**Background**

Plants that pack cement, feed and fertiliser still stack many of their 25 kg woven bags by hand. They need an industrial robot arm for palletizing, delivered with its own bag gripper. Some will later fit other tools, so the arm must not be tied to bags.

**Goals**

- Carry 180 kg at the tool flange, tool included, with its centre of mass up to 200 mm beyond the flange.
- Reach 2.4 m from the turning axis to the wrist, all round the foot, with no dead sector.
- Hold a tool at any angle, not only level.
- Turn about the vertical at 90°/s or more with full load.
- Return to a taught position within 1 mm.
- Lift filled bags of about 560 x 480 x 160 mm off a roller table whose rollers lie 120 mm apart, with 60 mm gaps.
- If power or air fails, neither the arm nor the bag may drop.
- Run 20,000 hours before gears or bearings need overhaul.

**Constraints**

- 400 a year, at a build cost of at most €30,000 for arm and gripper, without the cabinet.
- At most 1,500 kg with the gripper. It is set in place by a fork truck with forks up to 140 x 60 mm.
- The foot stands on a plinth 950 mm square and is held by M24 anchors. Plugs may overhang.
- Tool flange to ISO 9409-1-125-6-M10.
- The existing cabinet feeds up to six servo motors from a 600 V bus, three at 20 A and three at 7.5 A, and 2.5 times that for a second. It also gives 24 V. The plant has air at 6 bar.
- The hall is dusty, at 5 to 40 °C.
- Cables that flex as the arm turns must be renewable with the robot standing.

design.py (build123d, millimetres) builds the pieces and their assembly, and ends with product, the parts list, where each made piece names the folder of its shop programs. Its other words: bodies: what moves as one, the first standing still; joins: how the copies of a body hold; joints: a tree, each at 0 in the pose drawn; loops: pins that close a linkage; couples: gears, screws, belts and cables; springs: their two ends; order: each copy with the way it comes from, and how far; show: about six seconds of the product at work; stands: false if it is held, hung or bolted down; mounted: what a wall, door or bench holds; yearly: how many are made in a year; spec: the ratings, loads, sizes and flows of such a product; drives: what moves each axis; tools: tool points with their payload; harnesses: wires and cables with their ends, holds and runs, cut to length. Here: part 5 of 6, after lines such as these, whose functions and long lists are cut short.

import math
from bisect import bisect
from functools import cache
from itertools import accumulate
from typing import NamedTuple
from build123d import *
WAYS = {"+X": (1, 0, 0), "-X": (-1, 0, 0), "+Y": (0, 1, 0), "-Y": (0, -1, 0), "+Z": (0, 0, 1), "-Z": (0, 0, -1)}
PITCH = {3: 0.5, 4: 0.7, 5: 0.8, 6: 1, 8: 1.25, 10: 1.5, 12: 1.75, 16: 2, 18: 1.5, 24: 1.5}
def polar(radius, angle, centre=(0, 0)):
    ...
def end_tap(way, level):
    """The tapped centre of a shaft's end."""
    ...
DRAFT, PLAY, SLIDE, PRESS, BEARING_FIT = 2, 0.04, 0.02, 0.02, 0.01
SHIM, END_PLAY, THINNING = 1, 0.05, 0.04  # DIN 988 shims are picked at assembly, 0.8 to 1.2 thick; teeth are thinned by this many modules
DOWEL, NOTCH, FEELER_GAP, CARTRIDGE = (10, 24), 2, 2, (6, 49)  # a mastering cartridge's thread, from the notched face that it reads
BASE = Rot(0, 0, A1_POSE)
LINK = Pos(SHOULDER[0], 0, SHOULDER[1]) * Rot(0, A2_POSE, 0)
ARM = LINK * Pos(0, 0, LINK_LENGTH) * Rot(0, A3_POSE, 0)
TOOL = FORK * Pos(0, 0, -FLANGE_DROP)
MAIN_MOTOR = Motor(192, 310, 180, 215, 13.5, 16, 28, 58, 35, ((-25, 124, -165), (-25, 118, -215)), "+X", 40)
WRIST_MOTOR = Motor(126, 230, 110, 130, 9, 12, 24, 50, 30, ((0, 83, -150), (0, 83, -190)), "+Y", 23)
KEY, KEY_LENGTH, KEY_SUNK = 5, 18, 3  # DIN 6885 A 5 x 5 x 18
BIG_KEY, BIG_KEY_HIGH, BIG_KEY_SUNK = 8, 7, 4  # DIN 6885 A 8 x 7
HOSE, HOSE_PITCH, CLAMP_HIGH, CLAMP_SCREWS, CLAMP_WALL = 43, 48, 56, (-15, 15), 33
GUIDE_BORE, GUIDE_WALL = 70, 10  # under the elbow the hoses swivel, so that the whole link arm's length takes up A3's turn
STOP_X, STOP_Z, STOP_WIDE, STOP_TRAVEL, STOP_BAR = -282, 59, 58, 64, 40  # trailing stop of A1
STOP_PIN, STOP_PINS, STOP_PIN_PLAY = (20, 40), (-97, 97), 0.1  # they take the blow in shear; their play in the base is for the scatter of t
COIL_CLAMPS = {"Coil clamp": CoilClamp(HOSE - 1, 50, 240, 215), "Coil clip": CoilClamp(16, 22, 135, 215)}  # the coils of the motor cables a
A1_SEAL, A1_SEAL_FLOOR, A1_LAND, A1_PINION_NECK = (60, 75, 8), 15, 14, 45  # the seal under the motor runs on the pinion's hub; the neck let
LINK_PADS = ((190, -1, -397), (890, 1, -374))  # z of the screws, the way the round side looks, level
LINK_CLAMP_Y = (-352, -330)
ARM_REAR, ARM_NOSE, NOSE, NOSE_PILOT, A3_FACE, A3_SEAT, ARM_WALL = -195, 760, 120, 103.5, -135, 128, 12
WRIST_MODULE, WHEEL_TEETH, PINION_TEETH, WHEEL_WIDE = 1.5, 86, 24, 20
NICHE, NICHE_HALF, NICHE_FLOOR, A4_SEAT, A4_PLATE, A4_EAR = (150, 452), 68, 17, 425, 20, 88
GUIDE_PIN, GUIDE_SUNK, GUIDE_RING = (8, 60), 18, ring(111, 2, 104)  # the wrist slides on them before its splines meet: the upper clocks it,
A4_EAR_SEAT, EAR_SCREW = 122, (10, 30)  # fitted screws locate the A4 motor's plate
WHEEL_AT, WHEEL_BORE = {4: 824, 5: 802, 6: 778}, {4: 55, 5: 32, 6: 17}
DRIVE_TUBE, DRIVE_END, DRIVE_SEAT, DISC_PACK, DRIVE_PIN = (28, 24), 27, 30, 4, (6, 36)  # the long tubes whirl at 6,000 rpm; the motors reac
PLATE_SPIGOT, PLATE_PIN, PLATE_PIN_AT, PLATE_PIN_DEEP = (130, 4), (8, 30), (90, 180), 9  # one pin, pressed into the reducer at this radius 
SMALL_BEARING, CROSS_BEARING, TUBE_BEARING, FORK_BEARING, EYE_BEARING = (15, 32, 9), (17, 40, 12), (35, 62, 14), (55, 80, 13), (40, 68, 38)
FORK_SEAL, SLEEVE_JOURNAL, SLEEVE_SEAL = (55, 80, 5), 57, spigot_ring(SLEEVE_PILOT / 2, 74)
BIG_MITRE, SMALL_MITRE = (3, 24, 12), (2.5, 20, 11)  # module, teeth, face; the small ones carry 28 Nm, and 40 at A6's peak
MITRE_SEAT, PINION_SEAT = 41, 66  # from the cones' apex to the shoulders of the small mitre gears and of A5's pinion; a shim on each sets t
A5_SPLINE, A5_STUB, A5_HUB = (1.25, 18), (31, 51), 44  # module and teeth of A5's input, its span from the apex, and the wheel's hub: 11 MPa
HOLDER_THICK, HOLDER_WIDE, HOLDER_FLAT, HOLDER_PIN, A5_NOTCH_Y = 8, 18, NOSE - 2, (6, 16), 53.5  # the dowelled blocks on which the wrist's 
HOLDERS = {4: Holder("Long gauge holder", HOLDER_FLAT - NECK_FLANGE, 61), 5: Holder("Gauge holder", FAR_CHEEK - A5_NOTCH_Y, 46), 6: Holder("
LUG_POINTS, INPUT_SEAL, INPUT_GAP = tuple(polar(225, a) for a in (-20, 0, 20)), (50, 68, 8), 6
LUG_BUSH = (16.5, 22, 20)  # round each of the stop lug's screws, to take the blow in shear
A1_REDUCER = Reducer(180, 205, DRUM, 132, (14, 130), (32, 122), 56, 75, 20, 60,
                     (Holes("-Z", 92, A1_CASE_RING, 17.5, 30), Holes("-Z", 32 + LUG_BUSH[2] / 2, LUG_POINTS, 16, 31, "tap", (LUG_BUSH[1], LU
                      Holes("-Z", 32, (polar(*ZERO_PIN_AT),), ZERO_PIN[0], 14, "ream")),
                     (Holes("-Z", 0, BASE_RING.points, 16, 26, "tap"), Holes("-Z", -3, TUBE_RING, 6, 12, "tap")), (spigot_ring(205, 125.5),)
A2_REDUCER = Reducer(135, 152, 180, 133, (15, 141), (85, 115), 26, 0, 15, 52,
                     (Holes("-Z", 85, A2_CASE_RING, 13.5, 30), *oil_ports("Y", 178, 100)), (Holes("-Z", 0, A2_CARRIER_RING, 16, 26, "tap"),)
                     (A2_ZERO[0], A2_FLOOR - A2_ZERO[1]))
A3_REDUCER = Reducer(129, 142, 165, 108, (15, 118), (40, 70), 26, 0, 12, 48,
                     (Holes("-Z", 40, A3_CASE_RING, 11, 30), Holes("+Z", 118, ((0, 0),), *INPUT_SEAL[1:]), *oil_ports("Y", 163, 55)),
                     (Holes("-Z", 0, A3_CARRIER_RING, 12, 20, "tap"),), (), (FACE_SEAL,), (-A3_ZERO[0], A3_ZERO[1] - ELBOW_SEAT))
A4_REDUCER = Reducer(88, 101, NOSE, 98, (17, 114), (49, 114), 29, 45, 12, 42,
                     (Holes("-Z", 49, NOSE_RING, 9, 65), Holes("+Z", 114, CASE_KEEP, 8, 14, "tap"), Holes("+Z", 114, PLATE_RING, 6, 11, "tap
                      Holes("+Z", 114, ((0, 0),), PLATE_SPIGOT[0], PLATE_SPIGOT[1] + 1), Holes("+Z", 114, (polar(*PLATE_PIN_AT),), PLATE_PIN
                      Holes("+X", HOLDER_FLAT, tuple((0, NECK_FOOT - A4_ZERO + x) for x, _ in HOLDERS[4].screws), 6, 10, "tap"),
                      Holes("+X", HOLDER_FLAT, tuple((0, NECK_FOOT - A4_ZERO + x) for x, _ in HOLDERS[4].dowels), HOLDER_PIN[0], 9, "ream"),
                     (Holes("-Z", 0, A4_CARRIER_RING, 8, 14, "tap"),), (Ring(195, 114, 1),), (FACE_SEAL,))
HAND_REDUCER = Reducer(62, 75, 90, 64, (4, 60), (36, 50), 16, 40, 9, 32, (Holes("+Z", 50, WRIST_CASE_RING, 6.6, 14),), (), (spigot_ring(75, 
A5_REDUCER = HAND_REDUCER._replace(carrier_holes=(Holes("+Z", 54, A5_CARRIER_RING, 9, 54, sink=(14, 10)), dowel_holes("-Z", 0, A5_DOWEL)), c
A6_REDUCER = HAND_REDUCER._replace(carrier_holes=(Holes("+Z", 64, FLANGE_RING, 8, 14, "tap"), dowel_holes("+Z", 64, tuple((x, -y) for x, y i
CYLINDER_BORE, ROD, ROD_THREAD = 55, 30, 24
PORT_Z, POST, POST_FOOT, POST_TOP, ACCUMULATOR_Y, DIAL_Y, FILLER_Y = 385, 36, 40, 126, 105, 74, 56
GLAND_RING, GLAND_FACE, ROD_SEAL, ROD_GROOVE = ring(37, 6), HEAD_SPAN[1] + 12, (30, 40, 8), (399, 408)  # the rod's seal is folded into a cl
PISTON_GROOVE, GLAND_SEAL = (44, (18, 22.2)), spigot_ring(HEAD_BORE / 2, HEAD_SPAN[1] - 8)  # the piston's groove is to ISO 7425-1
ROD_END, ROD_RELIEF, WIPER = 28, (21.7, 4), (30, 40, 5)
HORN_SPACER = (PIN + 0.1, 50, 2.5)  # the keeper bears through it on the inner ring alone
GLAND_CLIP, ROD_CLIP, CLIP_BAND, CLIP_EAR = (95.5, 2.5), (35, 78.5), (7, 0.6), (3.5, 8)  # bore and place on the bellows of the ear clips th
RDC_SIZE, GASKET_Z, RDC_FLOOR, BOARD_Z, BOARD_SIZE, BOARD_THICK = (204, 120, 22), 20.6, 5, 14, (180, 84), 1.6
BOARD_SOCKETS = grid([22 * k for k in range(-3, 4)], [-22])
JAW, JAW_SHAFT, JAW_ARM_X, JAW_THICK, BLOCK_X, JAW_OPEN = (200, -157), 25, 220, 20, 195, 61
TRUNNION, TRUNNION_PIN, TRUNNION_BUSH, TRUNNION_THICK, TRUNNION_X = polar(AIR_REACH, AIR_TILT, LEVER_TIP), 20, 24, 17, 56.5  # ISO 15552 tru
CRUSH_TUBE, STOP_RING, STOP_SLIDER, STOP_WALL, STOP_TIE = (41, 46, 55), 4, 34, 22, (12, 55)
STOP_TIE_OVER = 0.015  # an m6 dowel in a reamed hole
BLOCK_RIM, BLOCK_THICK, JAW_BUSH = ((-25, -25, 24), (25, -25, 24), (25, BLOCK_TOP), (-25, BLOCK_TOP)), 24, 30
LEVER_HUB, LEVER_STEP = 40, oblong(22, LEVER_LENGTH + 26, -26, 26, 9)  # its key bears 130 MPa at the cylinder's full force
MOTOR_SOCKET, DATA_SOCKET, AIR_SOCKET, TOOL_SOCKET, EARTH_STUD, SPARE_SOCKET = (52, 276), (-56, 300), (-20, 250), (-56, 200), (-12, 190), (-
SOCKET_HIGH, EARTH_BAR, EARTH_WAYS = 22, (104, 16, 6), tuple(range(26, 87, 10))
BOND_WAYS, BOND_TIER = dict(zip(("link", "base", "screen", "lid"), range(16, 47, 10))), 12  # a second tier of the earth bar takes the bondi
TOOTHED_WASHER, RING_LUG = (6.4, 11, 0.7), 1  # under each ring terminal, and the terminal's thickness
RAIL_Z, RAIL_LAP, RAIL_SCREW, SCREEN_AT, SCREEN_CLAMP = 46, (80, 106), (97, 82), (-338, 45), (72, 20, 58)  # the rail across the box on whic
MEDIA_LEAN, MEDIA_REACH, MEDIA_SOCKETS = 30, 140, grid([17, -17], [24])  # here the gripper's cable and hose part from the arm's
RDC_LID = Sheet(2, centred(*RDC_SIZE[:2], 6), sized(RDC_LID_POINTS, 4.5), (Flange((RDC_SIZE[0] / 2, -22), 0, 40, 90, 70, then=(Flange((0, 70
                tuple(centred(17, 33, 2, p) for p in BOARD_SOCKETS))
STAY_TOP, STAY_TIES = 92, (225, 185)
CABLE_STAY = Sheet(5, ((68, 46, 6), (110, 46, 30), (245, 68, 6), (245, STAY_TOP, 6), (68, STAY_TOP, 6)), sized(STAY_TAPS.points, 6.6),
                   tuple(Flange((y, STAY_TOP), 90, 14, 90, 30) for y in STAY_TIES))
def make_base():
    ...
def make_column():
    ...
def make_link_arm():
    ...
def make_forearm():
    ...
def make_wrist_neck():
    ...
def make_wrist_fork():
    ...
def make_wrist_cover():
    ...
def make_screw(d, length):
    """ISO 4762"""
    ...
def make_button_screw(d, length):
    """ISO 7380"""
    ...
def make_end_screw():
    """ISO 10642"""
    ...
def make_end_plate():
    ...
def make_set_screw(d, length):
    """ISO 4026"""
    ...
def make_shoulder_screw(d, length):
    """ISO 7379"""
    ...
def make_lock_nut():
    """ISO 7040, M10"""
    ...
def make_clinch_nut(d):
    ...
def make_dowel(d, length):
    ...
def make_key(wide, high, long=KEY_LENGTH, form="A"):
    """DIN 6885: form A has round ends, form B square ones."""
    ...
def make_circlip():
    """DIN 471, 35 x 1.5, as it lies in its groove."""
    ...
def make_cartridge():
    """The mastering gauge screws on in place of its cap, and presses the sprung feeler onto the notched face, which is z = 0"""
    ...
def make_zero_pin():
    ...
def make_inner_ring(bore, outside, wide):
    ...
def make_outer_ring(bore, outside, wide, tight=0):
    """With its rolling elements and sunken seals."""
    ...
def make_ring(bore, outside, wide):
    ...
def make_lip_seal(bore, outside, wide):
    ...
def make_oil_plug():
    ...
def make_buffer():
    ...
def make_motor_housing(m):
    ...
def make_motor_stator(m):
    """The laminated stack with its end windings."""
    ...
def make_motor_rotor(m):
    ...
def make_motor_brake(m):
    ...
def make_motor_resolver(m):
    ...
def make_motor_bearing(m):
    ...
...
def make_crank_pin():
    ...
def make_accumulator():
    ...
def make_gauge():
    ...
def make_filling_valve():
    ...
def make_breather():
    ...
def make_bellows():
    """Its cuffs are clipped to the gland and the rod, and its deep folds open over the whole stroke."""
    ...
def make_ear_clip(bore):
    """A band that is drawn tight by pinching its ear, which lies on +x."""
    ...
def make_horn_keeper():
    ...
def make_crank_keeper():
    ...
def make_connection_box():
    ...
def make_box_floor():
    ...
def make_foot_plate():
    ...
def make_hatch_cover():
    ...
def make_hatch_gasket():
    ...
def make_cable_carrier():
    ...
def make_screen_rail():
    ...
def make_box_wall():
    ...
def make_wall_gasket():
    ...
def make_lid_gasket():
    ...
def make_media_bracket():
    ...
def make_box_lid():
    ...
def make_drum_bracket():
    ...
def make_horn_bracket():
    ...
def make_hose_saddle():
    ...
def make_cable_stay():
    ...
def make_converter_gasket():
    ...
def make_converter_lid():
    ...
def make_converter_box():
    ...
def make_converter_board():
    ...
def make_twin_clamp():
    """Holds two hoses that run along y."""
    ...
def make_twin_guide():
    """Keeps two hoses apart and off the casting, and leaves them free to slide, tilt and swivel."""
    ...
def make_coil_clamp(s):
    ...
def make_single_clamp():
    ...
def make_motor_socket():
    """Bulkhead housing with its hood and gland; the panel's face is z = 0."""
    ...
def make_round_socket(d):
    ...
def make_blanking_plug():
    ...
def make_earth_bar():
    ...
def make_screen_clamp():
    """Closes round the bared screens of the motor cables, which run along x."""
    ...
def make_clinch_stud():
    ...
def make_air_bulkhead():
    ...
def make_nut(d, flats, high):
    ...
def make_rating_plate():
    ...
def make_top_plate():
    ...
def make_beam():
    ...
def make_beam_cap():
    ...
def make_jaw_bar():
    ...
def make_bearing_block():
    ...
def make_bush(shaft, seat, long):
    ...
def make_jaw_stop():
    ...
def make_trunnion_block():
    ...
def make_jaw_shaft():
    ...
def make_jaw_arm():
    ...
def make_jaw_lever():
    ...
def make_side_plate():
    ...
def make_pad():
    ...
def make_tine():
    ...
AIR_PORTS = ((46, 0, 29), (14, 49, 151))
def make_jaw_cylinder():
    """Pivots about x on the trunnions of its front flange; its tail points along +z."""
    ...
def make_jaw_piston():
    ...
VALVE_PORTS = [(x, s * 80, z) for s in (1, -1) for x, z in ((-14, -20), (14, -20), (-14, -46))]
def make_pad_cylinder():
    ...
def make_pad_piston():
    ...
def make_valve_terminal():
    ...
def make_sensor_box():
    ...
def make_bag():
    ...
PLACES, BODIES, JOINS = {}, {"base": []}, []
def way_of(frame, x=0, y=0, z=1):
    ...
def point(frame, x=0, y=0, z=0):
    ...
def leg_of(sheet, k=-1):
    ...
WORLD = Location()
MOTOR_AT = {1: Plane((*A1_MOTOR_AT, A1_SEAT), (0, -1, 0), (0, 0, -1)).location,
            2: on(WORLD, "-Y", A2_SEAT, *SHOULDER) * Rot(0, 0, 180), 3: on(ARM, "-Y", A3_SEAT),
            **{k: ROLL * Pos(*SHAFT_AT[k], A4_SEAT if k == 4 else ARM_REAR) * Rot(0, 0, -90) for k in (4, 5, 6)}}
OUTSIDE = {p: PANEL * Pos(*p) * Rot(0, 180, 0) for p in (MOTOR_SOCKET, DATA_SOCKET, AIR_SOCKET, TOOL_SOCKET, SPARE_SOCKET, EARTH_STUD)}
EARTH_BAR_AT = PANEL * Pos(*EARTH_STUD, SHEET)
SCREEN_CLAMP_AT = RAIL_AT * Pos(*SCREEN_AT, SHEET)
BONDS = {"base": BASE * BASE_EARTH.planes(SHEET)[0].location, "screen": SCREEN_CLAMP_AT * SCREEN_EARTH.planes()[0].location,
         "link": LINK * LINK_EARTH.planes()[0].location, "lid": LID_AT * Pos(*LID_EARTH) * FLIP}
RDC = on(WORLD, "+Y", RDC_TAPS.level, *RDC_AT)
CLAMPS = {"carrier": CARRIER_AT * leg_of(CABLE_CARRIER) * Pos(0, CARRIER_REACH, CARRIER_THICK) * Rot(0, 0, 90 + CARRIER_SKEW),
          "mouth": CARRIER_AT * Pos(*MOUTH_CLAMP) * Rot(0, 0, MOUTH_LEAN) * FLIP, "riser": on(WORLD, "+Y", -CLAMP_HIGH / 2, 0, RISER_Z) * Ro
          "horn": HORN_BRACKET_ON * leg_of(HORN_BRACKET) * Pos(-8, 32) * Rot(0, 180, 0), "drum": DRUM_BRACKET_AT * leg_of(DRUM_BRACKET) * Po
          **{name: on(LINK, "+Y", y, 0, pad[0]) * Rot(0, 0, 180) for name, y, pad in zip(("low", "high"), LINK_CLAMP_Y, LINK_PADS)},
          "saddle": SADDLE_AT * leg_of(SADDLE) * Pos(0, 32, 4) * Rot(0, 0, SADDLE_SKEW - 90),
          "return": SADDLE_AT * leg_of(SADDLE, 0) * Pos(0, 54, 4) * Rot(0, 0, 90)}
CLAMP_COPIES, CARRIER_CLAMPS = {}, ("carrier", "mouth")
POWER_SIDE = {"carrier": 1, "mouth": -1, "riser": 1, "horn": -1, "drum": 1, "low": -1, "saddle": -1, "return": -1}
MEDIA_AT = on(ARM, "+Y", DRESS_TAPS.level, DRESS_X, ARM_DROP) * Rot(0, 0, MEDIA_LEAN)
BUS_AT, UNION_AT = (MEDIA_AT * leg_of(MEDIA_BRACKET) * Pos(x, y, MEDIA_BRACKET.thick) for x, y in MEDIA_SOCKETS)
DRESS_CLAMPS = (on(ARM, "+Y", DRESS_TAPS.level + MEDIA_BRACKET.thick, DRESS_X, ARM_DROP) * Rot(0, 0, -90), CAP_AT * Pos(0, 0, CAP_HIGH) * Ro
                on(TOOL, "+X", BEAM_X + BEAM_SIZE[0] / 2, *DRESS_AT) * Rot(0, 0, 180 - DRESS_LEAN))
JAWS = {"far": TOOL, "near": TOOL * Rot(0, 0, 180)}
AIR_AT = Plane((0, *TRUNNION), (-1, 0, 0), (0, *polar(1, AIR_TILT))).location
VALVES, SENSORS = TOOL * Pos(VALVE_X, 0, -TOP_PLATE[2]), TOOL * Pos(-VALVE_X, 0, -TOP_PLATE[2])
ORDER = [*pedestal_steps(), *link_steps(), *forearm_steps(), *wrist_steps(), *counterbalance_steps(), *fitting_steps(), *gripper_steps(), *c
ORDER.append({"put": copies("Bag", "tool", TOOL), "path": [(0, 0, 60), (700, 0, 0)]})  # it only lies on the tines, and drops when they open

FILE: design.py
# ======== Wiring ========
# The cabinet is left out; its cables end at the connection box. It gives:
#   up to 400 V three-phase from six servo amplifiers on a 600 V bus, on the motor cables: 20 A each to the A1 to A3 motors (1.5 Nm/A, to 4,200 rpm)
#   and 7.5 A each to the A4 to A6 motors (1.45 Nm/A, to 4,500 rpm). With gearing of 80% this gives the rated torques; the peaks take 2.5 times that for a second;
#   24 V, 6 A from six brake outputs, on a pair in each motor cable. Its two-channel stop circuit cuts amplifiers and brake outputs, and the brakes close;
#   24 V, 0.5 A to the converter board on the data cable. The board's J1 to J6 read each motor's resolver and temperature sensor;
#   24 V, 1 A and a CAN bus to the gripper's valve terminal and sensor box, which reads the cylinders' switches, and air at 6 bar.
# The motor cables' screens are clamped all round at both ends: in the plugs' hoods, and on the rail in the connection box. Rail, lid, base and link arm
# each have a wire to the earth bar; column and forearm are earthed through their motors.
DATA_NETS, SCREEN_PIN = ("+24V", "GND", "DATA_A", "DATA_B"), 9  # the plugs have metal hoods, which clamp the screens and screw to jack posts
TOOL_CORES = (("SCREEN", "grey"), ("TOOL_24V", "red"), ("TOOL_0V", "black"), ("CAN_H", "white"), ("CAN_L", "blue"))  # pins 1 to 5 of CiA 303-1's M12 plug
MOTOR_PINS, EARTH_CONTACT = {"U": 1, "V": 2, "PE": 3, "BRAKE": 4, "BRAKE_0V": 5, "W": 6}, 31  # the servo plugs, whose contact 3 is the leading earth; the earth contact of the base's connector
CORE_COLOURS = ("white", "brown", "green", "yellow", "grey", "pink", "blue", "red")  # DIN 47100
CONDUIT, TOOL_CONDUIT, EARTH_WIRE = "conduit 32", "conduit 16", "6 mm2 green-yellow flex"


def resolver_nets(axis):
    return "EXC_A", "EXC_B", f"SIN{axis}", "MID", f"COS{axis}", "MID", f"TEMP{axis}", "GND"


def end(copy, by, frame, at, out, **more):
    return {"on": copy, "by": by, "at": point(frame, *at), "out": way_of(frame, *WAYS[out]), **more}


def hold(frame, at, along, **more):
    return {"at": point(frame, *at), "along": way_of(frame, *along), **more}


def hose_holds(side):
    return {name: hold(at, (side * POWER_SIDE[name] * HOSE_PITCH / 2, 0, CLAMP_HIGH / 2), WAYS["+Y"], by=CLAMP_COPIES[name])
            for name, at in CLAMPS.items() if name in POWER_SIDE}


def coil_hold(name):
    return hold(BASE * COIL_CLAMPS[name].at, (0, 0, COIL_CLAMPS[name].high / 2), WAYS["+X"], by=f"{name}-1")


def stay_hold(place, radius):
    return hold(ARM, (ARM_REAR + 20, STAY_TIES[place], STAY_TOP + 2 * CABLE_STAY.thick + radius), WAYS["-X"], tie="Cable stay-1")


def motor_plugs(socket):
    motors = [(MAIN_MOTOR, f"Main motor housing-{k}") for k in (1, 2, 3)] + [(WRIST_MOTOR, f"Wrist motor housing-{k}") for k in (1, 2, 3)]
    return {f"A{axis}": end(copy, (f"M{m.plug} 6", "M23 12")[socket], MOTOR_AT[axis], m.sockets[socket], m.socket_way, fitted_in_place=True, keyed="by length")
            for axis, (m, copy) in enumerate(motors, 1)}


def run(start, length, finish, frame=WORLD, *points, cover=None):
    return {"via": [start, length, *(point(frame, *p) for p in points), finish], **({"cover": cover} if cover else {})}


def a1_coil(radius, pitch, floor):
    """The slack that lies on the foot plate and rises to the carrier, at each sixth of a turn. It winds up and unwinds as A1 turns"""
    return [(*polar(radius - pitch * k / 6, 265 + 60 * k), max(floor, 18 * k - 56)) for k in range(8)]


def earth_ring(name, copy, out):
    return end(copy, "ring M6", BONDS[name], (0, 0, TOOTHED_WASHER[2]), out, row=way_of(BONDS[name]))


def earth_way(name, way):
    return end("Earth bar-1", "ferrule", EARTH_BAR_AT, (BOND_WAYS[name], sum(WAYS[way]) * EARTH_BAR[1] / 2, 4 + BOND_TIER), way)


def bond(name, washer, out, way, length, *points):
    """The wire that earths one steel piece at the connection box."""
    return {"name": f"{name.title()} earth", "after": "Pad-1", "ends": {"bar": earth_way(name, way), "ring": earth_ring(name, f"Toothed washer-{washer}", out)},
            "runs": [run("bar", length, "ring", BASE, *points)], "wires": [["PE", "bar.1", "ring.1", EARTH_WIRE]]}


def up_the_link(side):
    return [(side * (GUIDE_BORE + GUIDE_WALL) / 2, LINK_CLAMP_Y[1] + GUIDE_WALL + GUIDE_BORE / 2, LINK_PADS[1][0] + z) for z in (-60, 30)]


def hose(*way):
    return run(*way, cover=CONDUIT)


def motor_cores(axis):
    """Net, pin at the motor, place in the connection box, section, colour and current of each core of a motor's cable."""
    size, amps = (6, 20) if axis < 4 else (1.5, 7.5)
    cores = [(net, f"motors.{3 * axis - 2 + k}", size, colour, amps) for k, (net, colour) in enumerate((("U", "black"), ("V", "brown"), ("W", "grey")))]
    cores += [("PE", f"earth.{axis}", size, "green-yellow", 0), ("BRAKE", f"motors.{17 + 2 * axis}", 0.5, "red", 1), ("BRAKE_0V", f"motors.{18 + 2 * axis}", 0.5, "blue", 1)]
    return [(f"{net}_A{axis}", str(MOTOR_PINS[net]), *more) for net, *more in cores]


def motor_cable(axis):
    cores = motor_cores(axis)
    return {"kind": f"4x{cores[0][3]}+2x0.5 screened robot cable", "d": 16.5 if axis < 4 else 10, "from": "jackets", "to": f"A{axis}",
            "cores": [[net, net, pin, f"{colour} {size} mm2", amps] for net, pin, _, size, colour, amps in cores]}


def motor_tails(axis):
    return [[net, f"jackets.{net}", place, f"{size} mm2 {colour} flex 600 V", amps] for net, _, place, size, colour, amps in motor_cores(axis)]


def bus_cable(start, finish, amps):
    return {"kind": "5x0.34 screened robot cable, twisted pairs and drain", "d": 6.2, "from": start, "to": finish,
            "cores": [[net, str(pin), str(pin), colour, amps if "TOOL" in net else 0.05] for pin, (net, colour) in enumerate(TOOL_CORES, 1)]}


def signal_cable(start, finish, nets, amps):
    size, d = (0.14, 5.4) if len(nets) > 4 else (0.34, 5.7)
    return {"kind": f"{len(nets)}x{size} screened robot cable, twisted pairs", "d": d, "from": start, "to": finish,
            "cores": [[net, str(pin), str(pin), colour, amps] for pin, (net, colour) in enumerate(zip(nets, CORE_COLOURS), 1)]}


def air_hose(start, finish, d):
    return {"kind": f"blue PU hose {d}x{d - 2}", "d": d, "from": start, "to": finish}


def lead(name, cable, first, second, length, *points):
    """One hose or cable of the gripper."""
    return {"name": name, "after": "Pad-1", "ends": {"a": first, "b": second}, "runs": [run("a", length, "b", TOOL, *points)], "cables": [cable]}


def air_line(name, port, *way):
    at = VALVE_PORTS[port]
    return lead(name, air_hose("a", "b", 6), end("Valve terminal-1", "fitting", VALVES, at, "+Y" if at[1] > 0 else "-Y"), *way)


def switch_line(name, at, *way):
    cable = {"kind": "4x0.14 robot cable", "d": 3.6, "from": "a", "to": "b",
             "cores": [[net, str(pin), str(pin), colour, 0.02] for pin, (net, colour) in
                       enumerate((("TOOL_24V", "brown"), (f"{name} in", "white"), ("TOOL_0V", "blue"), (f"{name} out", "black")), 1)]}
    return lead(f"{name} switches", cable, end("Sensor box-1", "M8 4", SENSORS, at, "+Y" if at[1] > 0 else "-Y", keyed="by length"), *way)


def jaw_end(side, by, at, out="+X"):
    return end(f"Jaw cylinder-{1 + list(JAWS).index(side)}", by, JAWS[side] * AIR_AT, at, out)


JAW_SWITCHES = (-35, 0, 60)
HARNESSES = [
    {"name": "Power", "after": "@connection box",
     "ends": {"motors": end("Connection box-1", f"heavy-duty {EARTH_CONTACT}", OUTSIDE[MOTOR_SOCKET], (0, -39, -32), "-Y", drawn="Motor socket-1", amps=40, mm2=6),
              "earth": end("Earth bar-1", "ferrule", EARTH_BAR_AT, (EARTH_WAYS[3], -EARTH_BAR[1] / 2, 4), "-Y", row=way_of(EARTH_BAR_AT, 1, 0, 0), pitch=EARTH_WAYS[1] - EARTH_WAYS[0]),
              "jackets": hold(SCREEN_CLAMP_AT, (-22, 0, SCREEN_CLAMP[2] / 2), WAYS["+X"], by="strip"), **motor_plugs(0)},
     "holds": {**hose_holds(1), "base": coil_hold("Coil clamp"), "screen": hold(SCREEN_CLAMP_AT, (0, 0, SCREEN_CLAMP[2] / 2), WAYS["+X"], by="Screen clamp-1"), "rear": stay_hold(0, 10)},
     "runs": [run("jackets", 135, "earth"), run("motors", 190, "jackets", cover="sleeve"), run("jackets", 23, "screen"),
              run("screen", 262, "base", BASE, (-262, 18, 62), (-222, -70, 36), cover="sleeve"),
              run("base", 1740, "carrier", BASE, *a1_coil(220, 54, 28), cover="sleeve"),
              run("carrier", 257, "mouth", WORLD, (-70, 90, 90), (-62, 20, 125), cover="sleeve"), run("mouth", 273, "riser", cover="sleeve"),
              run("riser", 192, "A1", WORLD, (-42, 25, 575)), run("riser", 420, "A2", WORLD, (50, 35, 565), (160, 42, 560)),
              hose("riser", 510, "horn", WORLD, (-90, -25, 555), (-170, -90, 540), (-270, -150, 500)),
              hose("horn", 345, "drum", WORLD, (-280, -365, 475)),
              hose("drum", 745, "low", WORLD, (85, -385, 452), (240, -345, 510), (358, -315, 670)),
              hose("low", 1660, "saddle", LINK, *up_the_link(1), (24, -337, 1030), (86, -488, 1100), (260, -496, 1110), (340, -295, 1102)),
              hose("saddle", 440, "return", ARM, (352, 20, 168), (412, 100, 130), (385, 170, 84)),
              run("return", 270, "A3"), run("return", 355, "A4", ARM, (192, 205, 22), (200, 295, -10), (262, 295, -38)),
              run("return", 492, "rear", ARM, (150, 205, 85), (0, 218, 115), cover="sleeve"), run("rear", 250, "A5", ARM, (-310, 215, 48)),
              run("rear", 370, "A6", ARM, (-290, 240, -40), (-335, 210, -112))],
     "wires": [["PE", f"motors.{EARTH_CONTACT}", "earth.7", EARTH_WIRE], *[wire for axis in MOTOR_AT for wire in motor_tails(axis)]],
     "cables": [motor_cable(axis) for axis in MOTOR_AT]},
    {"name": "Signal", "after": "Pad-1",
     "ends": {**{name: end("Connection box-1", "M23 12", OUTSIDE[p], (0, 0, -16), "-Z", drawn=f"Round socket-{k}", keyed="by coding")
                 for k, (name, p) in enumerate((("data", DATA_SOCKET), ("tool", TOOL_SOCKET)), 1)},
              "air": end("Air bulkhead-2", "fitting", OUTSIDE[AIR_SOCKET], (0, 0, -16), "-Z"), **motor_plugs(1),
              "earth": earth_way("link", "+Y"), "link": earth_ring("link", "Toothed washer-3", "+Y"),
              **{f"J{k}": {"board": "Converter board-1", "ref": f"J{k}", "out": way_of(RDC), "fitted_in_place": True, "keyed": "by length"} for k in range(1, 8)},
              "bus": end("Media bracket-1", "M12 5", BUS_AT, (0, 0, -16), "-Z", drawn="Bus socket-1"), "union": end("Air bulkhead-1", "fitting", UNION_AT, (0, 0, -16), "-Z")},
     "holds": {**hose_holds(-1), "base": coil_hold("Coil clip"), **{name: {**hose_holds(-1)[name], "by": f"Clamp insert-{k}"} for k, name in enumerate(CARRIER_CLAMPS, 1)},
               "box": hold(BASE, (-362, -45, 135), (0, 0, -1)), "tee": hold(WORLD, (-90, -12, 603), (-1, -0.6, 0.15)),
               "fan": hold(RDC * Pos(0, 0, RDC_SIZE[2]) * leg_of(RDC_LID), (0, 34, RDC_LID.thick + 10), WAYS["-Y"], tie="Converter lid-1"),
               "rear": stay_hold(1, 6.5), "branch": hold(ARM, (370, 150, 190), (0.75, 0.55, -0.3)), "media": hold(MEDIA_AT, (-MEDIA_REACH - 85, -22, 22), (1, 0.5, 0))},
     "runs": [run("data", 205, "box", BASE, (-350, -52, 240)), run("air", 145, "box", BASE, (-364, -30, 205)), run("tool", 90, "box"), run("earth", 150, "box", BASE, (-385, -12, 225)),
              run("box", 338, "base", BASE, (-335, -40, 78), (-255, -30, 35), (-185, -35, 16), cover="sleeve"),
              run("base", 1040, "carrier", BASE, *a1_coil(137, 36, 16), cover="sleeve"),
              run("carrier", 212, "mouth", WORLD, (-35, 55, 90), (-15, 0, 130), cover="sleeve"), run("mouth", 284, "riser", cover="sleeve"),
              hose("riser", 190, "tee", WORLD, (-8, 6, 562)), hose("tee", 375, "horn", WORLD, (-185, -85, 592), (-285, -150, 545)),
              run("tee", 170, "A1", WORLD, (-40, 50, 640)), run("tee", 495, "A2", WORLD, (40, 25, 615), (165, 45, 595), (235, 130, 575)),
              run("tee", 230, "fan", WORLD, (-160, 65, 620), cover="sleeve"),
              *[run("fan", 324 - 24 * k, f"J{k}", RDC, (x + 14, y, 104 - k)) for k, (x, y) in enumerate(BOARD_SOCKETS, 1)],
              hose("horn", 358, "drum", WORLD, (-292, -365, 520)),
              hose("drum", 705, "low", WORLD, (75, -385, 492), (222, -345, 545), (316, -315, 690)), run("low", 255, "link", LINK, (5, -280, 120)),
              hose("low", 1685, "saddle", LINK, *up_the_link(-1), (-30, -335, 1040), (38, -488, 1138), (212, -498, 1165), (305, -290, 1152)),
              hose("saddle", 268, "branch"), hose("branch", 385, "return", ARM, (460, 218, 115), (405, 198, 32)),
              run("return", 320, "A3", ARM, (160, 255, 115)), run("return", 360, "A4", ARM, (175, 195, 60), (160, 270, 5), (222, 285, -35)),
              run("return", 480, "rear", ARM, (0, 172, 120), cover="sleeve"), run("rear", 280, "A5", ARM, (-350, 205, 65)),
              run("rear", 390, "A6", ARM, (-330, 215, -30), (-378, 195, -110)),
              run("branch", 156, "media", cover=TOOL_CONDUIT), run("media", 79, "bus"), run("media", 69, "union")],
     "wires": [["PE", "earth.1", "link.1", EARTH_WIRE]],
     "cables": [signal_cable("data", "J7", DATA_NETS, 0.5), *[signal_cable(f"J{axis}", f"A{axis}", resolver_nets(axis), 0.05) for axis in MOTOR_AT],
                bus_cable("tool", "bus", 1), air_hose("air", "union", 8)]},
    {"name": "Tool", "after": "Pad-1",
     "ends": {"bus": end("Bus socket-1", "M12 5", BUS_AT, (0, 0, SOCKET_HIGH), "+Z"), "union": end("Air bulkhead-1", "fitting", UNION_AT, (0, 0, 20), "+Z"),
              "valves": end("Valve terminal-1", "M12 5", VALVES, (0, -40, -88), "-Z"), "supply": end("Valve terminal-1", "fitting", VALVES, (0, -64, -88), "-Z")},
     "holds": {name: hold(at, (0, 0, 18), WAYS["+Y"], by=f"Single clamp-{k}") for k, (name, at) in enumerate(zip(("arm", "wrist", "gripper"), DRESS_CLAMPS), 1)},
     "runs": [run("bus", 89, "arm"), run("union", 135, "arm"),
              run("arm", 1120, "wrist", TOOL, (-410, 240, 440), (-420, 440, 450), (-300, 550, 390), (-170, 420, 320), (-85, 235, 280), cover=TOOL_CONDUIT),  # slack for A4 and A5
              run("wrist", 1215, "gripper", TOOL, (0, 240, 160), (-110, 390, 210), (-130, 570, 180), (-50, 530, 100), (50, 300, 110), (170, 90, 35), cover=TOOL_CONDUIT),  # slack for A6
              run("gripper", 290, "valves", TOOL, (188, -95, -130), (142, -65, -195)), run("gripper", 240, "supply", TOOL, (188, -92, -110), (142, -82, -158))],
     "cables": [bus_cable("bus", "valves", 1), air_hose("union", "supply", 8)]},
    bond("base", 1, "+Y", "-Y", 170, (-385, 30, 90)), bond("screen", 2, "-X", "-Y", 100), bond("lid", 4, "-X", "+Y", 265, (-365, 5, 228), (-335, -20, 258), (-388, -5, 292)),
    air_line("Far jaw shut", 0, jaw_end("far", "fitting", AIR_PORTS[0]), 270, (50, 108, -34), (-50, 106, -36), (-95, 140, -34)),
    air_line("Far jaw open", 1, jaw_end("far", "fitting", AIR_PORTS[1]), 420, (95, 140, 0), (0, 140, 55), (-88, 215, 65)),
    air_line("Near jaw shut", 3, jaw_end("near", "fitting", AIR_PORTS[0]), 135, (95, -152, -32)),
    air_line("Near jaw open", 4, jaw_end("near", "fitting", AIR_PORTS[1]), 305, (118, -150, 0), (108, -235, 48)),
    air_line("Pad up", 2, end("Pad cylinder-1", "fitting", TOOL, (20, 21, -190), "+Y"), 220, (62, 112, -130)),
    air_line("Pad down", 5, end("Pad cylinder-1", "fitting", TOOL, (32, -21, -66), "-Y"), 150, (59, -110, -66)),
    switch_line("Far jaw", (0, 80, -16), jaw_end("far", "lead", JAW_SWITCHES, "-X"), 360, (-85, 150, 10), (0, 160, 80), (75, 190, 25)),
    switch_line("Near jaw", (0, -80, -16), jaw_end("near", "lead", JAW_SWITCHES, "-X"), 165, (-92, -175, -12)),
    switch_line("Pad", (0, -80, -60), end("Pad cylinder-1", "lead", TOOL, (-40, -21, -120), "-Y"), 190, (-70, -140, -95)),
    lead("Sensor link", bus_cable("a", "b", 0.2), end("Valve terminal-1", "M12 5", VALVES, (0, 45, -88), "-Z", keyed="socket contacts"),
         end("Sensor box-1", "M12 5", SENSORS, (0, 45, -86), "-Z"), 275, (50, 45, -205), (-50, 45, -205)),
]


if __name__ == "__main__":
    assembly = Compound(children=[
        PLACES["A1 reducer case"][0] * make_reducer_case(A1_REDUCER),  # A1 reducer case-1
        PLACES["A1 reducer carrier"][0] * make_reducer_carrier(A1_REDUCER),  # A1 reducer carrier-1
        PLACES["A1 reducer input"][0] * make_a1_input(),  # A1 reducer input-1
        *[at * make_reducer_bearing(A1_REDUCER) for at in PLACES["A1 reducer bearing"]],  # A1 reducer bearing
        PLACES["A1 reducer seal"][0] * make_reducer_seal(A1_REDUCER),  # A1 reducer seal-1
        *[at * make_reducer_disc(A1_REDUCER) for at in PLACES["A1 reducer disc"]],  # A1 reducer disc
        *[at * make_reducer_crank(A1_REDUCER) for at in PLACES["A1 reducer crank"]],  # A1 reducer crank
        PLACES["A1 wheel"][0] * make_a1_wheel(),  # A1 wheel-1
        PLACES["Cable tube"][0] * make_cable_tube(),  # Cable tube-1
        PLACES["O-ring 107"][0] * make_o_ring(107),  # O-ring 107-1
        *[at * make_screw(6, 16) for at in PLACES["Screw M6x16"]],  # Screw M6x16
        PLACES["O-ring 405"][0] * make_o_ring(405),  # O-ring 405-1
        *[at * make_oil_plug() for at in PLACES["Oil plug"]],  # Oil plug
        PLACES["Column"][0] * make_column(),  # Column-1
        PLACES["Tube seal"][0] * make_lip_seal(100, 120, 12),  # Tube seal-1
        *[at * make_screw(16, 55) for at in PLACES["Screw M16x55"]],  # Screw M16x55
        PLACES["Stop lug"][0] * make_stop_lug(),  # Stop lug-1
        *[at * make_screw(16, 40) for at in PLACES["Screw M16x40"]],  # Screw M16x40
        PLACES["Base"][0] * make_base(),  # Base-1
        PLACES["Foot plate"][0] * make_foot_plate(),  # Foot plate-1
        *[at * make_twin_clamp() for at in PLACES["Twin clamp"]],  # Twin clamp
        PLACES["Twin guide"][0] * make_twin_guide(),  # Twin guide-1
        *[at * make_ring(COIL_CLAMPS["Coil clip"].bore, HOSE + 0.4, 26) for at in PLACES["Clamp insert"]],  # Clamp insert
        PLACES["Cable carrier"][0] * make_cable_carrier(),  # Cable carrier-1
        PLACES["Coil clamp"][0] * make_coil_clamp(COIL_CLAMPS["Coil clamp"]),  # Coil clamp-1
        PLACES["Coil clip"][0] * make_coil_clamp(COIL_CLAMPS["Coil clip"]),  # Coil clip-1
        *[at * make_screw(5, 30) for at in PLACES["Bright screw M5x30"]],  # Bright screw M5x30
        *[at * make_screw(5, 16) for at in PLACES["Bright screw M5x16"]],  # Bright screw M5x16
        PLACES["Hatch cover"][0] * make_hatch_cover(),  # Hatch cover-1
        PLACES["Hatch gasket"][0] * make_hatch_gasket(),  # Hatch gasket-1
        PLACES["Stop bracket"][0] * make_stop_bracket(),  # Stop bracket-1
        *[at * make_dowel(*STOP_PIN) for at in PLACES["Dowel 20x40"]],  # Dowel 20x40
        PLACES["Zero pin"][0] * make_zero_pin(),  # Zero pin-1
        PLACES["Stop slider"][0] * make_stop_slider(),  # Stop slider-1
        *[at * make_ring(0.97 * STOP_BAR, CRUSH_TUBE[1], STOP_RING) for at in PLACES["Stop buffer"]],  # Stop buffer
        PLACES["Stop bar"][0] * make_stop_bar(),  # Stop bar-1
        *[at * make_crush_tube() for at in PLACES["Crush tube"]],  # Crush tube
        *[at * make_dowel(STOP_TIE[0] + STOP_TIE_OVER, STOP_TIE[1]) for at in PLACES["Stop pin"]],  # Stop pin
        *[at * make_ring(*LUG_BUSH) for at in PLACES["Shear bush"]],  # Shear bush
        *[at * make_set_screw(6, 8) for at in PLACES["Set screw M6x8"]],  # Set screw M6x8
        *[at * make_screw(6, 40) for at in PLACES["Painted screw M6x40"]],  # Painted screw M6x40
        *[at * make_motor_housing(MAIN_MOTOR) for at in PLACES["Main motor housing"]],  # Main motor housing
        *[at * make_motor_stator(MAIN_MOTOR) for at in PLACES["Main motor stator"]],  # Main motor stator
        *[at * make_motor_rotor(MAIN_MOTOR) for at in PLACES["Main motor rotor"]],  # Main motor rotor
        *[at * make_motor_bearing(MAIN_MOTOR) for at in PLACES["Main motor bearing"]],  # Main motor bearing
        *[at * make_motor_brake(MAIN_MOTOR) for at in PLACES["Main motor brake"]],  # Main motor brake
        *[at * make_motor_resolver(MAIN_MOTOR) for at in PLACES["Main motor resolver"]],  # Main motor resolver
        *[at * make_screw(12, 35) for at in PLACES["Screw M12x35"]],  # Screw M12x35
        PLACES["A1 pinion"][0] * make_a1_pinion(),  # A1 pinion-1
        PLACES["A1 pinion seal"][0] * make_lip_seal(*A1_SEAL),  # A1 pinion seal-1
        *[at * make_end_plate() for at in PLACES["Shaft end plate"]],  # Shaft end plate
        *[at * make_end_screw() for at in PLACES["Shaft end screw"]],  # Shaft end screw
        *[at * make_buffer() for at in PLACES["Buffer"]],  # Buffer
        PLACES["A2 reducer case"][0] * make_reducer_case(A2_REDUCER),  # A2 reducer case-1
        PLACES["A2 reducer carrier"][0] * make_reducer_carrier(A2_REDUCER),  # A2 reducer carrier-1
        PLACES["A2 reducer input"][0] * make_input_gear(2),  # A2 reducer input-1
        *[at * make_reducer_bearing(A2_REDUCER) for at in PLACES["A2 reducer bearing"]],  # A2 reducer bearing
        PLACES["A2 reducer seal"][0] * make_reducer_seal(A2_REDUCER),  # A2 reducer seal-1
        *[at * make_reducer_disc(A2_REDUCER) for at in PLACES["A2 reducer disc"]],  # A2 reducer disc
        *[at * make_reducer_crank(A2_REDUCER) for at in PLACES["A2 reducer crank"]],  # A2 reducer crank
        PLACES["Link arm"][0] * make_link_arm(),  # Link arm-1
        PLACES["O-ring 299"][0] * make_o_ring(299),  # O-ring 299-1
        *[at * make_o_ring(110) for at in PLACES["O-ring 110"]],  # O-ring 110
        *[at * make_screw(12, 50) for at in PLACES["Screw M12x50"]],  # Screw M12x50
        *[at * make_screw(16, 50) for at in PLACES["Screw M16x50"]],  # Screw M16x50
        *[at * make_lip_seal(*INPUT_SEAL) for at in PLACES["Input seal"]],  # Input seal
        PLACES["A3 reducer case"][0] * make_reducer_case(A3_REDUCER),  # A3 reducer case-1
        PLACES["A3 reducer carrier"][0] * make_reducer_carrier(A3_REDUCER),  # A3 reducer carrier-1
        PLACES["A3 reducer input"][0] * make_input_gear(3),  # A3 reducer input-1
        *[at * make_reducer_bearing(A3_REDUCER) for at in PLACES["A3 reducer bearing"]],  # A3 reducer bearing
        PLACES["A3 reducer seal"][0] * make_reducer_seal(A3_REDUCER),  # A3 reducer seal-1
        *[at * make_reducer_disc(A3_REDUCER) for at in PLACES["A3 reducer disc"]],  # A3 reducer disc
        *[at * make_reducer_crank(A3_REDUCER) for at in PLACES["A3 reducer crank"]],  # A3 reducer crank
        PLACES["Forearm"][0] * make_forearm(),  # Forearm-1
        *[at * make_screw(10, 50) for at in PLACES["Screw M10x50"]],  # Screw M10x50
        PLACES["Motor plate"][0] * make_motor_plate(),  # Motor plate-1
        PLACES["Motor gasket"][0] * make_motor_gasket(),  # Motor gasket-1
        PLACES["Shaft rest"][0] * make_shaft_rest(),  # Shaft rest-1
        *[at * make_motor_housing(WRIST_MOTOR) for at in PLACES["Wrist motor housing"]],  # Wrist motor housing
        *[at * make_motor_stator(WRIST_MOTOR) for at in PLACES["Wrist motor stator"]],  # Wrist motor stator
        *[at * make_motor_rotor(WRIST_MOTOR) for at in PLACES["Wrist motor rotor"]],  # Wrist motor rotor
        *[at * make_motor_bearing(WRIST_MOTOR) for at in PLACES["Wrist motor bearing"]],  # Wrist motor bearing
        *[at * make_motor_brake(WRIST_MOTOR) for at in PLACES["Wrist motor brake"]],  # Wrist motor brake
        *[at * make_motor_resolver(WRIST_MOTOR) for at in PLACES["Wrist motor resolver"]],  # Wrist motor resolver
        *[at * make_screw(8, 25) for at in PLACES["Screw M8x25"]],  # Screw M8x25
        *[at * make_screw(8, 35) for at in PLACES["Screw M8x35"]],  # Screw M8x35
        PLACES["Short drive shaft"][0] * make_drive_shaft(A4_SEAT),  # Short drive shaft-1

        *[at * make_key(KEY, KEY) for at in PLACES["Key 5x5"]],  # Key 5x5
        *[at * make_motor_coupling() for at in PLACES["Motor coupling"]],  # Motor coupling
        *[at * make_wrist_coupling() for at in PLACES["Wrist coupling"]],  # Wrist coupling
        *[at * make_dowel(*DRIVE_PIN) for at in PLACES["Dowel 6x36"]],  # Dowel 6x36
        *[at * make_set_screw(6, 6) for at in PLACES["Set screw M6x6"]],  # Set screw M6x6
        *[at * make_shoulder_screw(*EAR_SCREW) for at in PLACES["Fitted screw"]],  # Fitted screw
        *[at * make_dowel(*GUIDE_PIN) for at in PLACES["Dowel 8x60"]],  # Dowel 8x60
        *[at * make_drive_shaft(ARM_REAR) for at in PLACES["Long drive shaft"]],  # Long drive shaft
        *[at * make_screw(12, 55) for at in PLACES["Painted screw M12x55"]],  # Painted screw M12x55
        PLACES["A6 shaft"][0] * make_a6_shaft(),  # A6 shaft-1
        *[at * make_mitre_gear(*SMALL_MITRE, 17, 14, MITRE_SEAT - SHIM) for at in PLACES["Small mitre gear"]],  # Small mitre gear
        *[at * make_ring(17.1, 24, SHIM) for at in PLACES["Shim 17x24"]],  # Shim 17x24
        PLACES["Shim 35x45"][0] * make_ring(35.1, 45, SHIM),  # Shim 35x45-1
        PLACES["Shim 70x90"][0] * make_ring(70, 89.9, SHIM),  # Shim 70x90-1
        *[at * make_ring(15.1, 21, SHIM) for at in PLACES["Shim 15x21"]],  # Shim 15x21
        PLACES["Circlip"][0] * make_circlip(),  # Circlip-1
        PLACES["Thrust bearing"][0] * make_ring(20.1, 35, WHEEL_AT[5] - WHEEL_AT[6] - WHEEL_WIDE),  # Thrust bearing-1
        PLACES["Wrist neck"][0] * make_wrist_neck(),  # Wrist neck-1
        PLACES["6911 inner ring"][0] * make_inner_ring(*FORK_BEARING),  # 6911 inner ring-1
        PLACES["6911 outer ring"][0] * make_outer_ring(*FORK_BEARING, BEARING_FIT),  # 6911 outer ring-1
        PLACES["Fork seal"][0] * make_lip_seal(*FORK_SEAL),  # Fork seal-1
        PLACES["Rating plate"][0] * make_rating_plate(),  # Rating plate-1
        *[at * make_cartridge() for at in PLACES["Mastering cartridge"]],  # Mastering cartridge
        *[at * make_dowel(*HOLDER_PIN) for at in PLACES["Dowel 6x16"]],  # Dowel 6x16
        PLACES["Long gauge holder"][0] * make_gauge_holder(HOLDERS[4]),  # Long gauge holder-1
        PLACES["Gauge holder"][0] * make_gauge_holder(HOLDERS[5]),  # Gauge holder-1
        PLACES["Tall gauge holder"][0] * make_gauge_holder(HOLDERS[6]),  # Tall gauge holder-1
        *[at * make_screw(4, 6) for at in PLACES["Screw M4x6"]],  # Screw M4x6
        PLACES["A5 tube"][0] * make_a5_tube(),  # A5 tube-1
        PLACES["Needle bearing"][0] * make_ring(20.06, 26 + PRESS, 10),  # Needle bearing-1
        *[at * make_inner_ring(*TUBE_BEARING) for at in PLACES["6007 inner ring"]],  # 6007 inner ring
        *[at * make_outer_ring(*TUBE_BEARING) for at in PLACES["6007 outer ring"]],  # 6007 outer ring
        PLACES["Mitre pinion"][0] * make_mitre_gear(*BIG_MITRE, 35, 23, PINION_SEAT - SHIM),  # Mitre pinion-1
        PLACES["Neck sleeve"][0] * make_neck_sleeve(),  # Neck sleeve-1
        PLACES["A4 reducer case"][0] * make_reducer_case(A4_REDUCER),  # A4 reducer case-1
        PLACES["A4 reducer carrier"][0] * make_reducer_carrier(A4_REDUCER),  # A4 reducer carrier-1
        PLACES["A4 reducer input"][0] * make_a4_input(),  # A4 reducer input-1
        *[at * make_reducer_bearing(A4_REDUCER) for at in PLACES["A4 reducer bearing"]],  # A4 reducer bearing
        PLACES["A4 reducer seal"][0] * make_reducer_seal(A4_REDUCER),  # A4 reducer seal-1
        *[at * make_reducer_disc(A4_REDUCER) for at in PLACES["A4 reducer disc"]],  # A4 reducer disc
        *[at * make_reducer_crank(A4_REDUCER) for at in PLACES["A4 reducer crank"]],  # A4 reducer crank
        PLACES["O-ring 195"][0] * make_o_ring(195),  # O-ring 195-1
        *[at * make_screw(8, 25) for at in PLACES["Painted screw M8x25"]],  # Painted screw M8x25
        PLACES["Bearing plate"][0] * make_bearing_plate(),  # Bearing plate-1
        PLACES["Dowel 8x30"][0] * make_dowel(*PLATE_PIN),  # Dowel 8x30-1
        PLACES["O-ring 202"][0] * make_o_ring(202),  # O-ring 202-1
        *[at * make_inner_ring(*SMALL_BEARING) for at in PLACES["6002 inner ring"]],  # 6002 inner ring
        *[at * make_outer_ring(*SMALL_BEARING) for at in PLACES["6002 outer ring"]],  # 6002 outer ring
        PLACES["A4 wheel"][0] * make_wrist_wheel(4),  # A4 wheel-1
        PLACES["A4 pinion"][0] * make_pinion_shaft(4),  # A4 pinion-1
        PLACES["A5 wheel"][0] * make_wrist_wheel(5),  # A5 wheel-1
        PLACES["A5 pinion"][0] * make_pinion_shaft(5),  # A5 pinion-1
        PLACES["A6 wheel"][0] * make_wrist_wheel(6),  # A6 wheel-1
        PLACES["A6 pinion"][0] * make_pinion_shaft(6),  # A6 pinion-1
        PLACES["Gear case"][0] * make_gear_case(),  # Gear case-1
        *[at * make_screw(8, 100) for at in PLACES["Screw M8x100"]],  # Screw M8x100
        *[at * make_lip_seal(15, 26, 7) for at in PLACES["Pinion seal"]],  # Pinion seal
        *[at * make_screw(8, 180) for at in PLACES["Bright screw M8x180"]],  # Bright screw M8x180
        PLACES["Wrist fork"][0] * make_wrist_fork(),  # Wrist fork-1
        *[at * make_reducer_case(HAND_REDUCER) for at in PLACES["Hand reducer case"]],  # Hand reducer case
        PLACES["A5 reducer carrier"][0] * make_reducer_carrier(A5_REDUCER),  # A5 reducer carrier-1
        PLACES["A5 reducer input"][0] * make_a5_input(),  # A5 reducer input-1
        PLACES["Hand reducer input"][0] * make_hand_input(),  # Hand reducer input-1
        *[at * make_reducer_bearing(HAND_REDUCER) for at in PLACES["Hand reducer bearing"]],  # Hand reducer bearing
        *[at * make_reducer_seal(HAND_REDUCER) for at in PLACES["Hand reducer seal"]],  # Hand reducer seal
        *[at * make_reducer_disc(HAND_REDUCER) for at in PLACES["Hand reducer disc"]],  # Hand reducer disc
        *[at * make_reducer_crank(HAND_REDUCER) for at in PLACES["Hand reducer crank"]],  # Hand reducer crank
        PLACES["Shim 25x35"][0] * make_ring(25.1, 35, SHIM),  # Shim 25x35-1
        PLACES["Mitre wheel"][0] * make_mitre_gear(*BIG_MITRE, A5_SPLINE, A5_HUB / 2, A5_STUB[1] - SHIM),  # Mitre wheel-1
        *[at * make_o_ring(145) for at in PLACES["O-ring 145"]],  # O-ring 145
        *[at * make_screw(8, 65) for at in PLACES["Screw M8x65"]],  # Screw M8x65
        PLACES["Wrist cap"][0] * make_wrist_cap(),  # Wrist cap-1
        *[at * make_screw(6, 30) for at in PLACES["Painted screw M6x30"]],  # Painted screw M6x30
        PLACES["A6 reducer carrier"][0] * make_reducer_carrier(A6_REDUCER),  # A6 reducer carrier-1
        PLACES["O-ring 50"][0] * make_o_ring(50),  # O-ring 50-1
        *[at * make_screw(6, 25) for at in PLACES["Painted screw M6x25"]],  # Painted screw M6x25
        *[at * make_cross_shaft() for at in PLACES["Cross shaft"]],  # Cross shaft
        *[at * make_inner_ring(*CROSS_BEARING) for at in PLACES["NJ203 inner ring"]],  # NJ203 inner ring
        *[at * make_outer_ring(*CROSS_BEARING) for at in PLACES["NJ203 outer ring"]],  # NJ203 outer ring
        *[at * make_cross_sleeve() for at in PLACES["Cross sleeve"]],  # Cross sleeve
        *[at * make_o_ring(53) for at in PLACES["O-ring 53"]],  # O-ring 53
        *[at * make_cross_gear() for at in PLACES["Cross gear"]],  # Cross gear
        *[at * make_ring(6.6, 22, 2) for at in PLACES["End washer"]],  # End washer
        *[at * make_button_screw(6, 12) for at in PLACES["Button screw M6x12"]],  # Button screw M6x12
        PLACES["Wrist cover"][0] * make_wrist_cover(),  # Wrist cover-1
        PLACES["Tool flange"][0] * make_tool_flange(),  # Tool flange-1
        *[at * make_screw(8, 16) for at in PLACES["Screw M8x16"]],  # Screw M8x16
        *[at * make_screw(8, 20) for at in PLACES["Screw M8x20"]],  # Screw M8x20
        *[at * make_dowel(*DOWEL) for at in PLACES["Dowel 10x24"]],  # Dowel 10x24
        PLACES["Horn pin"][0] * make_horn_pin(),  # Horn pin-1
        PLACES["Barrel"][0] * make_barrel(),  # Barrel-1
        PLACES["Barrel bottom"][0] * make_barrel_bottom(),  # Barrel bottom-1
        PLACES["Cylinder eye"][0] * make_cylinder_eye(),  # Cylinder eye-1
        PLACES["Cylinder head"][0] * make_cylinder_head(),  # Cylinder head-1
        PLACES["Gauge post"][0] * make_post(DIAL_Y),  # Gauge post-1
        PLACES["Filler post"][0] * make_post(FILLER_Y),  # Filler post-1
        PLACES["Piston rod"][0] * make_piston_rod(),  # Piston rod-1
        PLACES["Piston"][0] * make_piston(),  # Piston-1
        PLACES["Piston seal"][0] * make_ring(PISTON_GROOVE[0], CYLINDER_BORE + 1.4, 4),  # Piston seal-1
        PLACES["Gland"][0] * make_gland(),  # Gland-1
        PLACES["Rod seal"][0] * make_lip_seal(*ROD_SEAL),  # Rod seal-1
        PLACES["Rod wiper"][0] * make_lip_seal(*WIPER),  # Rod wiper-1
        PLACES["Breather"][0] * make_breather(),  # Breather-1
        PLACES["Bellows"][0] * make_bellows(),  # Bellows-1
        PLACES["Gland clip"][0] * make_ear_clip(GLAND_CLIP[0]),  # Gland clip-1
        PLACES["Rod clip"][0] * make_ear_clip(ROD_CLIP[0]),  # Rod clip-1
        PLACES["Rod eye"][0] * make_rod_eye(),  # Rod eye-1
        *[at * make_inner_ring(*EYE_BEARING) for at in PLACES["Eye bearing inner ring"]],  # Eye bearing inner ring
        *[at * make_outer_ring(*EYE_BEARING, PRESS) for at in PLACES["Eye bearing outer ring"]],  # Eye bearing outer ring
        *[at * make_accumulator() for at in PLACES["Accumulator"]],  # Accumulator
        PLACES["Gauge"][0] * make_gauge(),  # Gauge-1
        PLACES["Filling valve"][0] * make_filling_valve(),  # Filling valve-1
        PLACES["Support ring"][0] * make_ring(*HORN_SPACER),  # Support ring-1
        PLACES["Horn keeper"][0] * make_horn_keeper(),  # Horn keeper-1
        *[at * make_screw(8, 20) for at in PLACES["Bright screw M8x20"]],  # Bright screw M8x20
        PLACES["Crank pin"][0] * make_crank_pin(),  # Crank pin-1
        PLACES["Crank keeper"][0] * make_crank_keeper(),  # Crank keeper-1
        *[at * make_screw(6, 12) for at in PLACES["Screw M6x12"]],  # Screw M6x12
        PLACES["Drum bracket"][0] * make_drum_bracket(),  # Drum bracket-1
        *[at * make_screw(10, 20) for at in PLACES["Bright screw M10x20"]],  # Bright screw M10x20
        *[at * make_screw(6, 10) for at in PLACES["Screw M6x10"]],  # Screw M6x10
        PLACES["Horn bracket"][0] * make_horn_bracket(),  # Horn bracket-1
        *[at * make_screw(8, 16) for at in PLACES["Bright screw M8x16"]],  # Bright screw M8x16
        PLACES["Hose saddle"][0] * make_hose_saddle(),  # Hose saddle-1
        PLACES["Cable stay"][0] * make_cable_stay(),  # Cable stay-1
        *[at * make_single_clamp() for at in PLACES["Single clamp"]],  # Single clamp
        *[at * make_screw(6, 45) for at in PLACES["Screw M6x45"]],  # Screw M6x45
        PLACES["Converter box"][0] * make_converter_box(),  # Converter box-1
        PLACES["Converter board"][0] * make_converter_board(),  # Converter board-1
        *[at * make_screw(3, 8) for at in PLACES["Screw M3x8"]],  # Screw M3x8
        PLACES["Converter gasket"][0] * make_converter_gasket(),  # Converter gasket-1
        PLACES["Converter lid"][0] * make_converter_lid(),  # Converter lid-1
        *[at * make_screw(4, 10) for at in PLACES["Screw M4x10"]],  # Screw M4x10
        PLACES["Connection box"][0] * make_connection_box(),  # Connection box-1
        *[at * make_clinch_nut(4) for at in PLACES["Clinch nut M4"]],  # Clinch nut M4
        PLACES["Motor socket"][0] * make_motor_socket(),  # Motor socket-1
        *[at * make_round_socket(23) for at in PLACES["Round socket"]],  # Round socket
        PLACES["Bus socket"][0] * make_round_socket(12),  # Bus socket-1
        PLACES["Blanking plug"][0] * make_blanking_plug(),  # Blanking plug-1
        PLACES["Earth bar"][0] * make_earth_bar(),  # Earth bar-1
        PLACES["Screen rail"][0] * make_screen_rail(),  # Screen rail-1
        PLACES["Screen clamp"][0] * make_screen_clamp(),  # Screen clamp-1
        *[at * make_screw(5, 65) for at in PLACES["Bright screw M5x65"]],  # Bright screw M5x65
        *[at * make_ring(*TOOTHED_WASHER) for at in PLACES["Toothed washer"]],  # Toothed washer
        *[at * make_screw(6, 16) for at in PLACES["Bright screw M6x16"]],  # Bright screw M6x16
        PLACES["Clinch stud"][0] * make_clinch_stud(),  # Clinch stud-1
        PLACES["Stud nut"][0] * make_nut(6, 10, 5.2),  # Stud nut-1
        PLACES["Box floor"][0] * make_box_floor(),  # Box floor-1
        PLACES["Box wall"][0] * make_box_wall(),  # Box wall-1
        PLACES["Wall gasket"][0] * make_wall_gasket(),  # Wall gasket-1
        PLACES["Lid gasket"][0] * make_lid_gasket(),  # Lid gasket-1
        PLACES["Media bracket"][0] * make_media_bracket(),  # Media bracket-1
        *[at * make_screw(6, 50) for at in PLACES["Screw M6x50"]],  # Screw M6x50
        *[at * make_air_bulkhead() for at in PLACES["Air bulkhead"]],  # Air bulkhead
        *[at * make_nut(20, 24, 4) for at in PLACES["Panel nut"]],  # Panel nut
        *[at * make_screw(8, 20) for at in PLACES["Earth screw"]],  # Earth screw
        *[at * make_nut(8, 13, 6.8) for at in PLACES["Earth nut"]],  # Earth nut
        PLACES["Top plate"][0] * make_top_plate(),  # Top plate-1
        *[at * make_beam() for at in PLACES["Beam"]],  # Beam
        *[at * make_beam_cap() for at in PLACES["Beam cap"]],  # Beam cap
        PLACES["Pad cylinder"][0] * make_pad_cylinder(),  # Pad cylinder-1
        PLACES["Pad piston"][0] * make_pad_piston(),  # Pad piston-1
        PLACES["Valve terminal"][0] * make_valve_terminal(),  # Valve terminal-1
        PLACES["Sensor box"][0] * make_sensor_box(),  # Sensor box-1
        *[at * make_screw(6, 25) for at in PLACES["Screw M6x25"]],  # Screw M6x25
        *[at * make_screw(10, 25) for at in PLACES["Screw M10x25"]],  # Screw M10x25
        *[at * make_jaw_shaft() for at in PLACES["Jaw shaft"]],  # Jaw shaft
        *[at * make_key(BIG_KEY, BIG_KEY_HIGH, JAW_THICK, "B") for at in PLACES["Key 8x7"]],  # Key 8x7
        *[at * make_key(BIG_KEY, BIG_KEY_HIGH, LEVER_HUB, "B") for at in PLACES["Lever key"]],  # Lever key
        *[at * make_jaw_lever() for at in PLACES["Jaw lever"]],  # Jaw lever
        *[at * make_bearing_block() for at in PLACES["Bearing block"]],  # Bearing block
        *[at * make_bush(JAW_SHAFT, JAW_BUSH, BLOCK_THICK) for at in PLACES["Jaw bush"]],  # Jaw bush
        *[at * make_jaw_arm() for at in PLACES["Jaw arm"]],  # Jaw arm
        *[at * make_side_plate() for at in PLACES["Side plate"]],  # Side plate
        *[at * make_button_screw(8, 25) for at in PLACES["Button screw M8x25"]],  # Button screw M8x25
        *[at * make_tine() for at in PLACES["Tine"]],  # Tine
        *[at * make_button_screw(8, 16) for at in PLACES["Button screw M8x16"]],  # Button screw M8x16
        *[at * make_jaw_cylinder() for at in PLACES["Jaw cylinder"]],  # Jaw cylinder
        *[at * make_jaw_piston() for at in PLACES["Jaw piston"]],  # Jaw piston
        *[at * make_trunnion_block() for at in PLACES["Trunnion block"]],  # Trunnion block
        *[at * make_bush(TRUNNION_PIN, TRUNNION_BUSH, TRUNNION_THICK) for at in PLACES["Trunnion bush"]],  # Trunnion bush
        *[at * make_jaw_bar() for at in PLACES["Jaw bar"]],  # Jaw bar
        *[at * make_jaw_stop() for at in PLACES["Jaw stop"]],  # Jaw stop
        *[at * make_screw(8, 55) for at in PLACES["Screw M8x55"]],  # Screw M8x55
        *[at * make_shoulder_screw(12, 40) for at in PLACES["Clevis pin"]],  # Clevis pin
        *[at * make_lock_nut() for at in PLACES["Lock nut"]],  # Lock nut
        PLACES["Pad"][0] * make_pad(),  # Pad-1
        PLACES["Box lid"][0] * make_box_lid(),  # Box lid-1
        *[at * make_clinch_nut(5) for at in PLACES["Clinch nut M5"]],  # Clinch nut M5
        *[at * make_button_screw(5, 10) for at in PLACES["Button screw M5x10"]],  # Button screw M5x10
        PLACES["Bag"][0] * make_bag(),  # Bag-1
    ])


# ======== The product ========
ORANGE, BLACK, GREY = "#e8591a paint", "#1d1e21 paint", "#34363a paint"
IRON, CAST_ALLOY, ALLOY, MILD, STRONG, SHAFTING, GEARING = ("ductile iron", "aluminium A356", "aluminium 6061-T6", "mild steel S235", "structural steel S355",
                                                           "alloy steel 42CrMo4", "case-hardening steel 16MnCr5")
HAND_RATIO = 31
HAND_GEARING, JAW_DRIVE = f"cycloidal reducer {HAND_RATIO}:1, 900 Nm", "compact air cylinder 63 x 100, 6 bar, with trunnion flange, rod clevis and switches"


def made(material, finish, *names):
    return {name: {"folder": name.lower().replace(" ", "_"), "material": material, "finish": finish} for name in names}


def bought(name, finish, material="steel", **more):
    return {"bought": name, "finish": finish, "material": material, **more}


def tapped(*patterns):
    return [{"male": False, "d": h.d, "pitch": h.pitch, "from": tuple(p.origin), "to": tuple(p.offset(-h.depth).origin)}
            for h in patterns if "tap" in h.kind for p in h.planes()]


def thread(d, z0, z1, male=True, pitch=None):
    return [{"male": male, "d": d, "pitch": pitch or PITCH[d], "from": (0, 0, z0), "to": (0, 0, z1)}]


def motor_pieces(kind, m, name, grams):
    shares = {"housing": (0.26, "#22252c paint"), "stator": (0.4, "copper"), "rotor": (0.2, "steel"), "brake": (0.11, "blackened steel"), "resolver": (0.014, "brass"), "bearing": (0.008, "steel")}
    pieces = {f"{kind} motor {part}": bought(name, finish, grams=round(share * grams)) for part, (share, finish) in shares.items()}
    pieces[f"{kind} motor rotor"]["threads"] = tapped(end_tap("+Z", m.shaft_length))
    return pieces
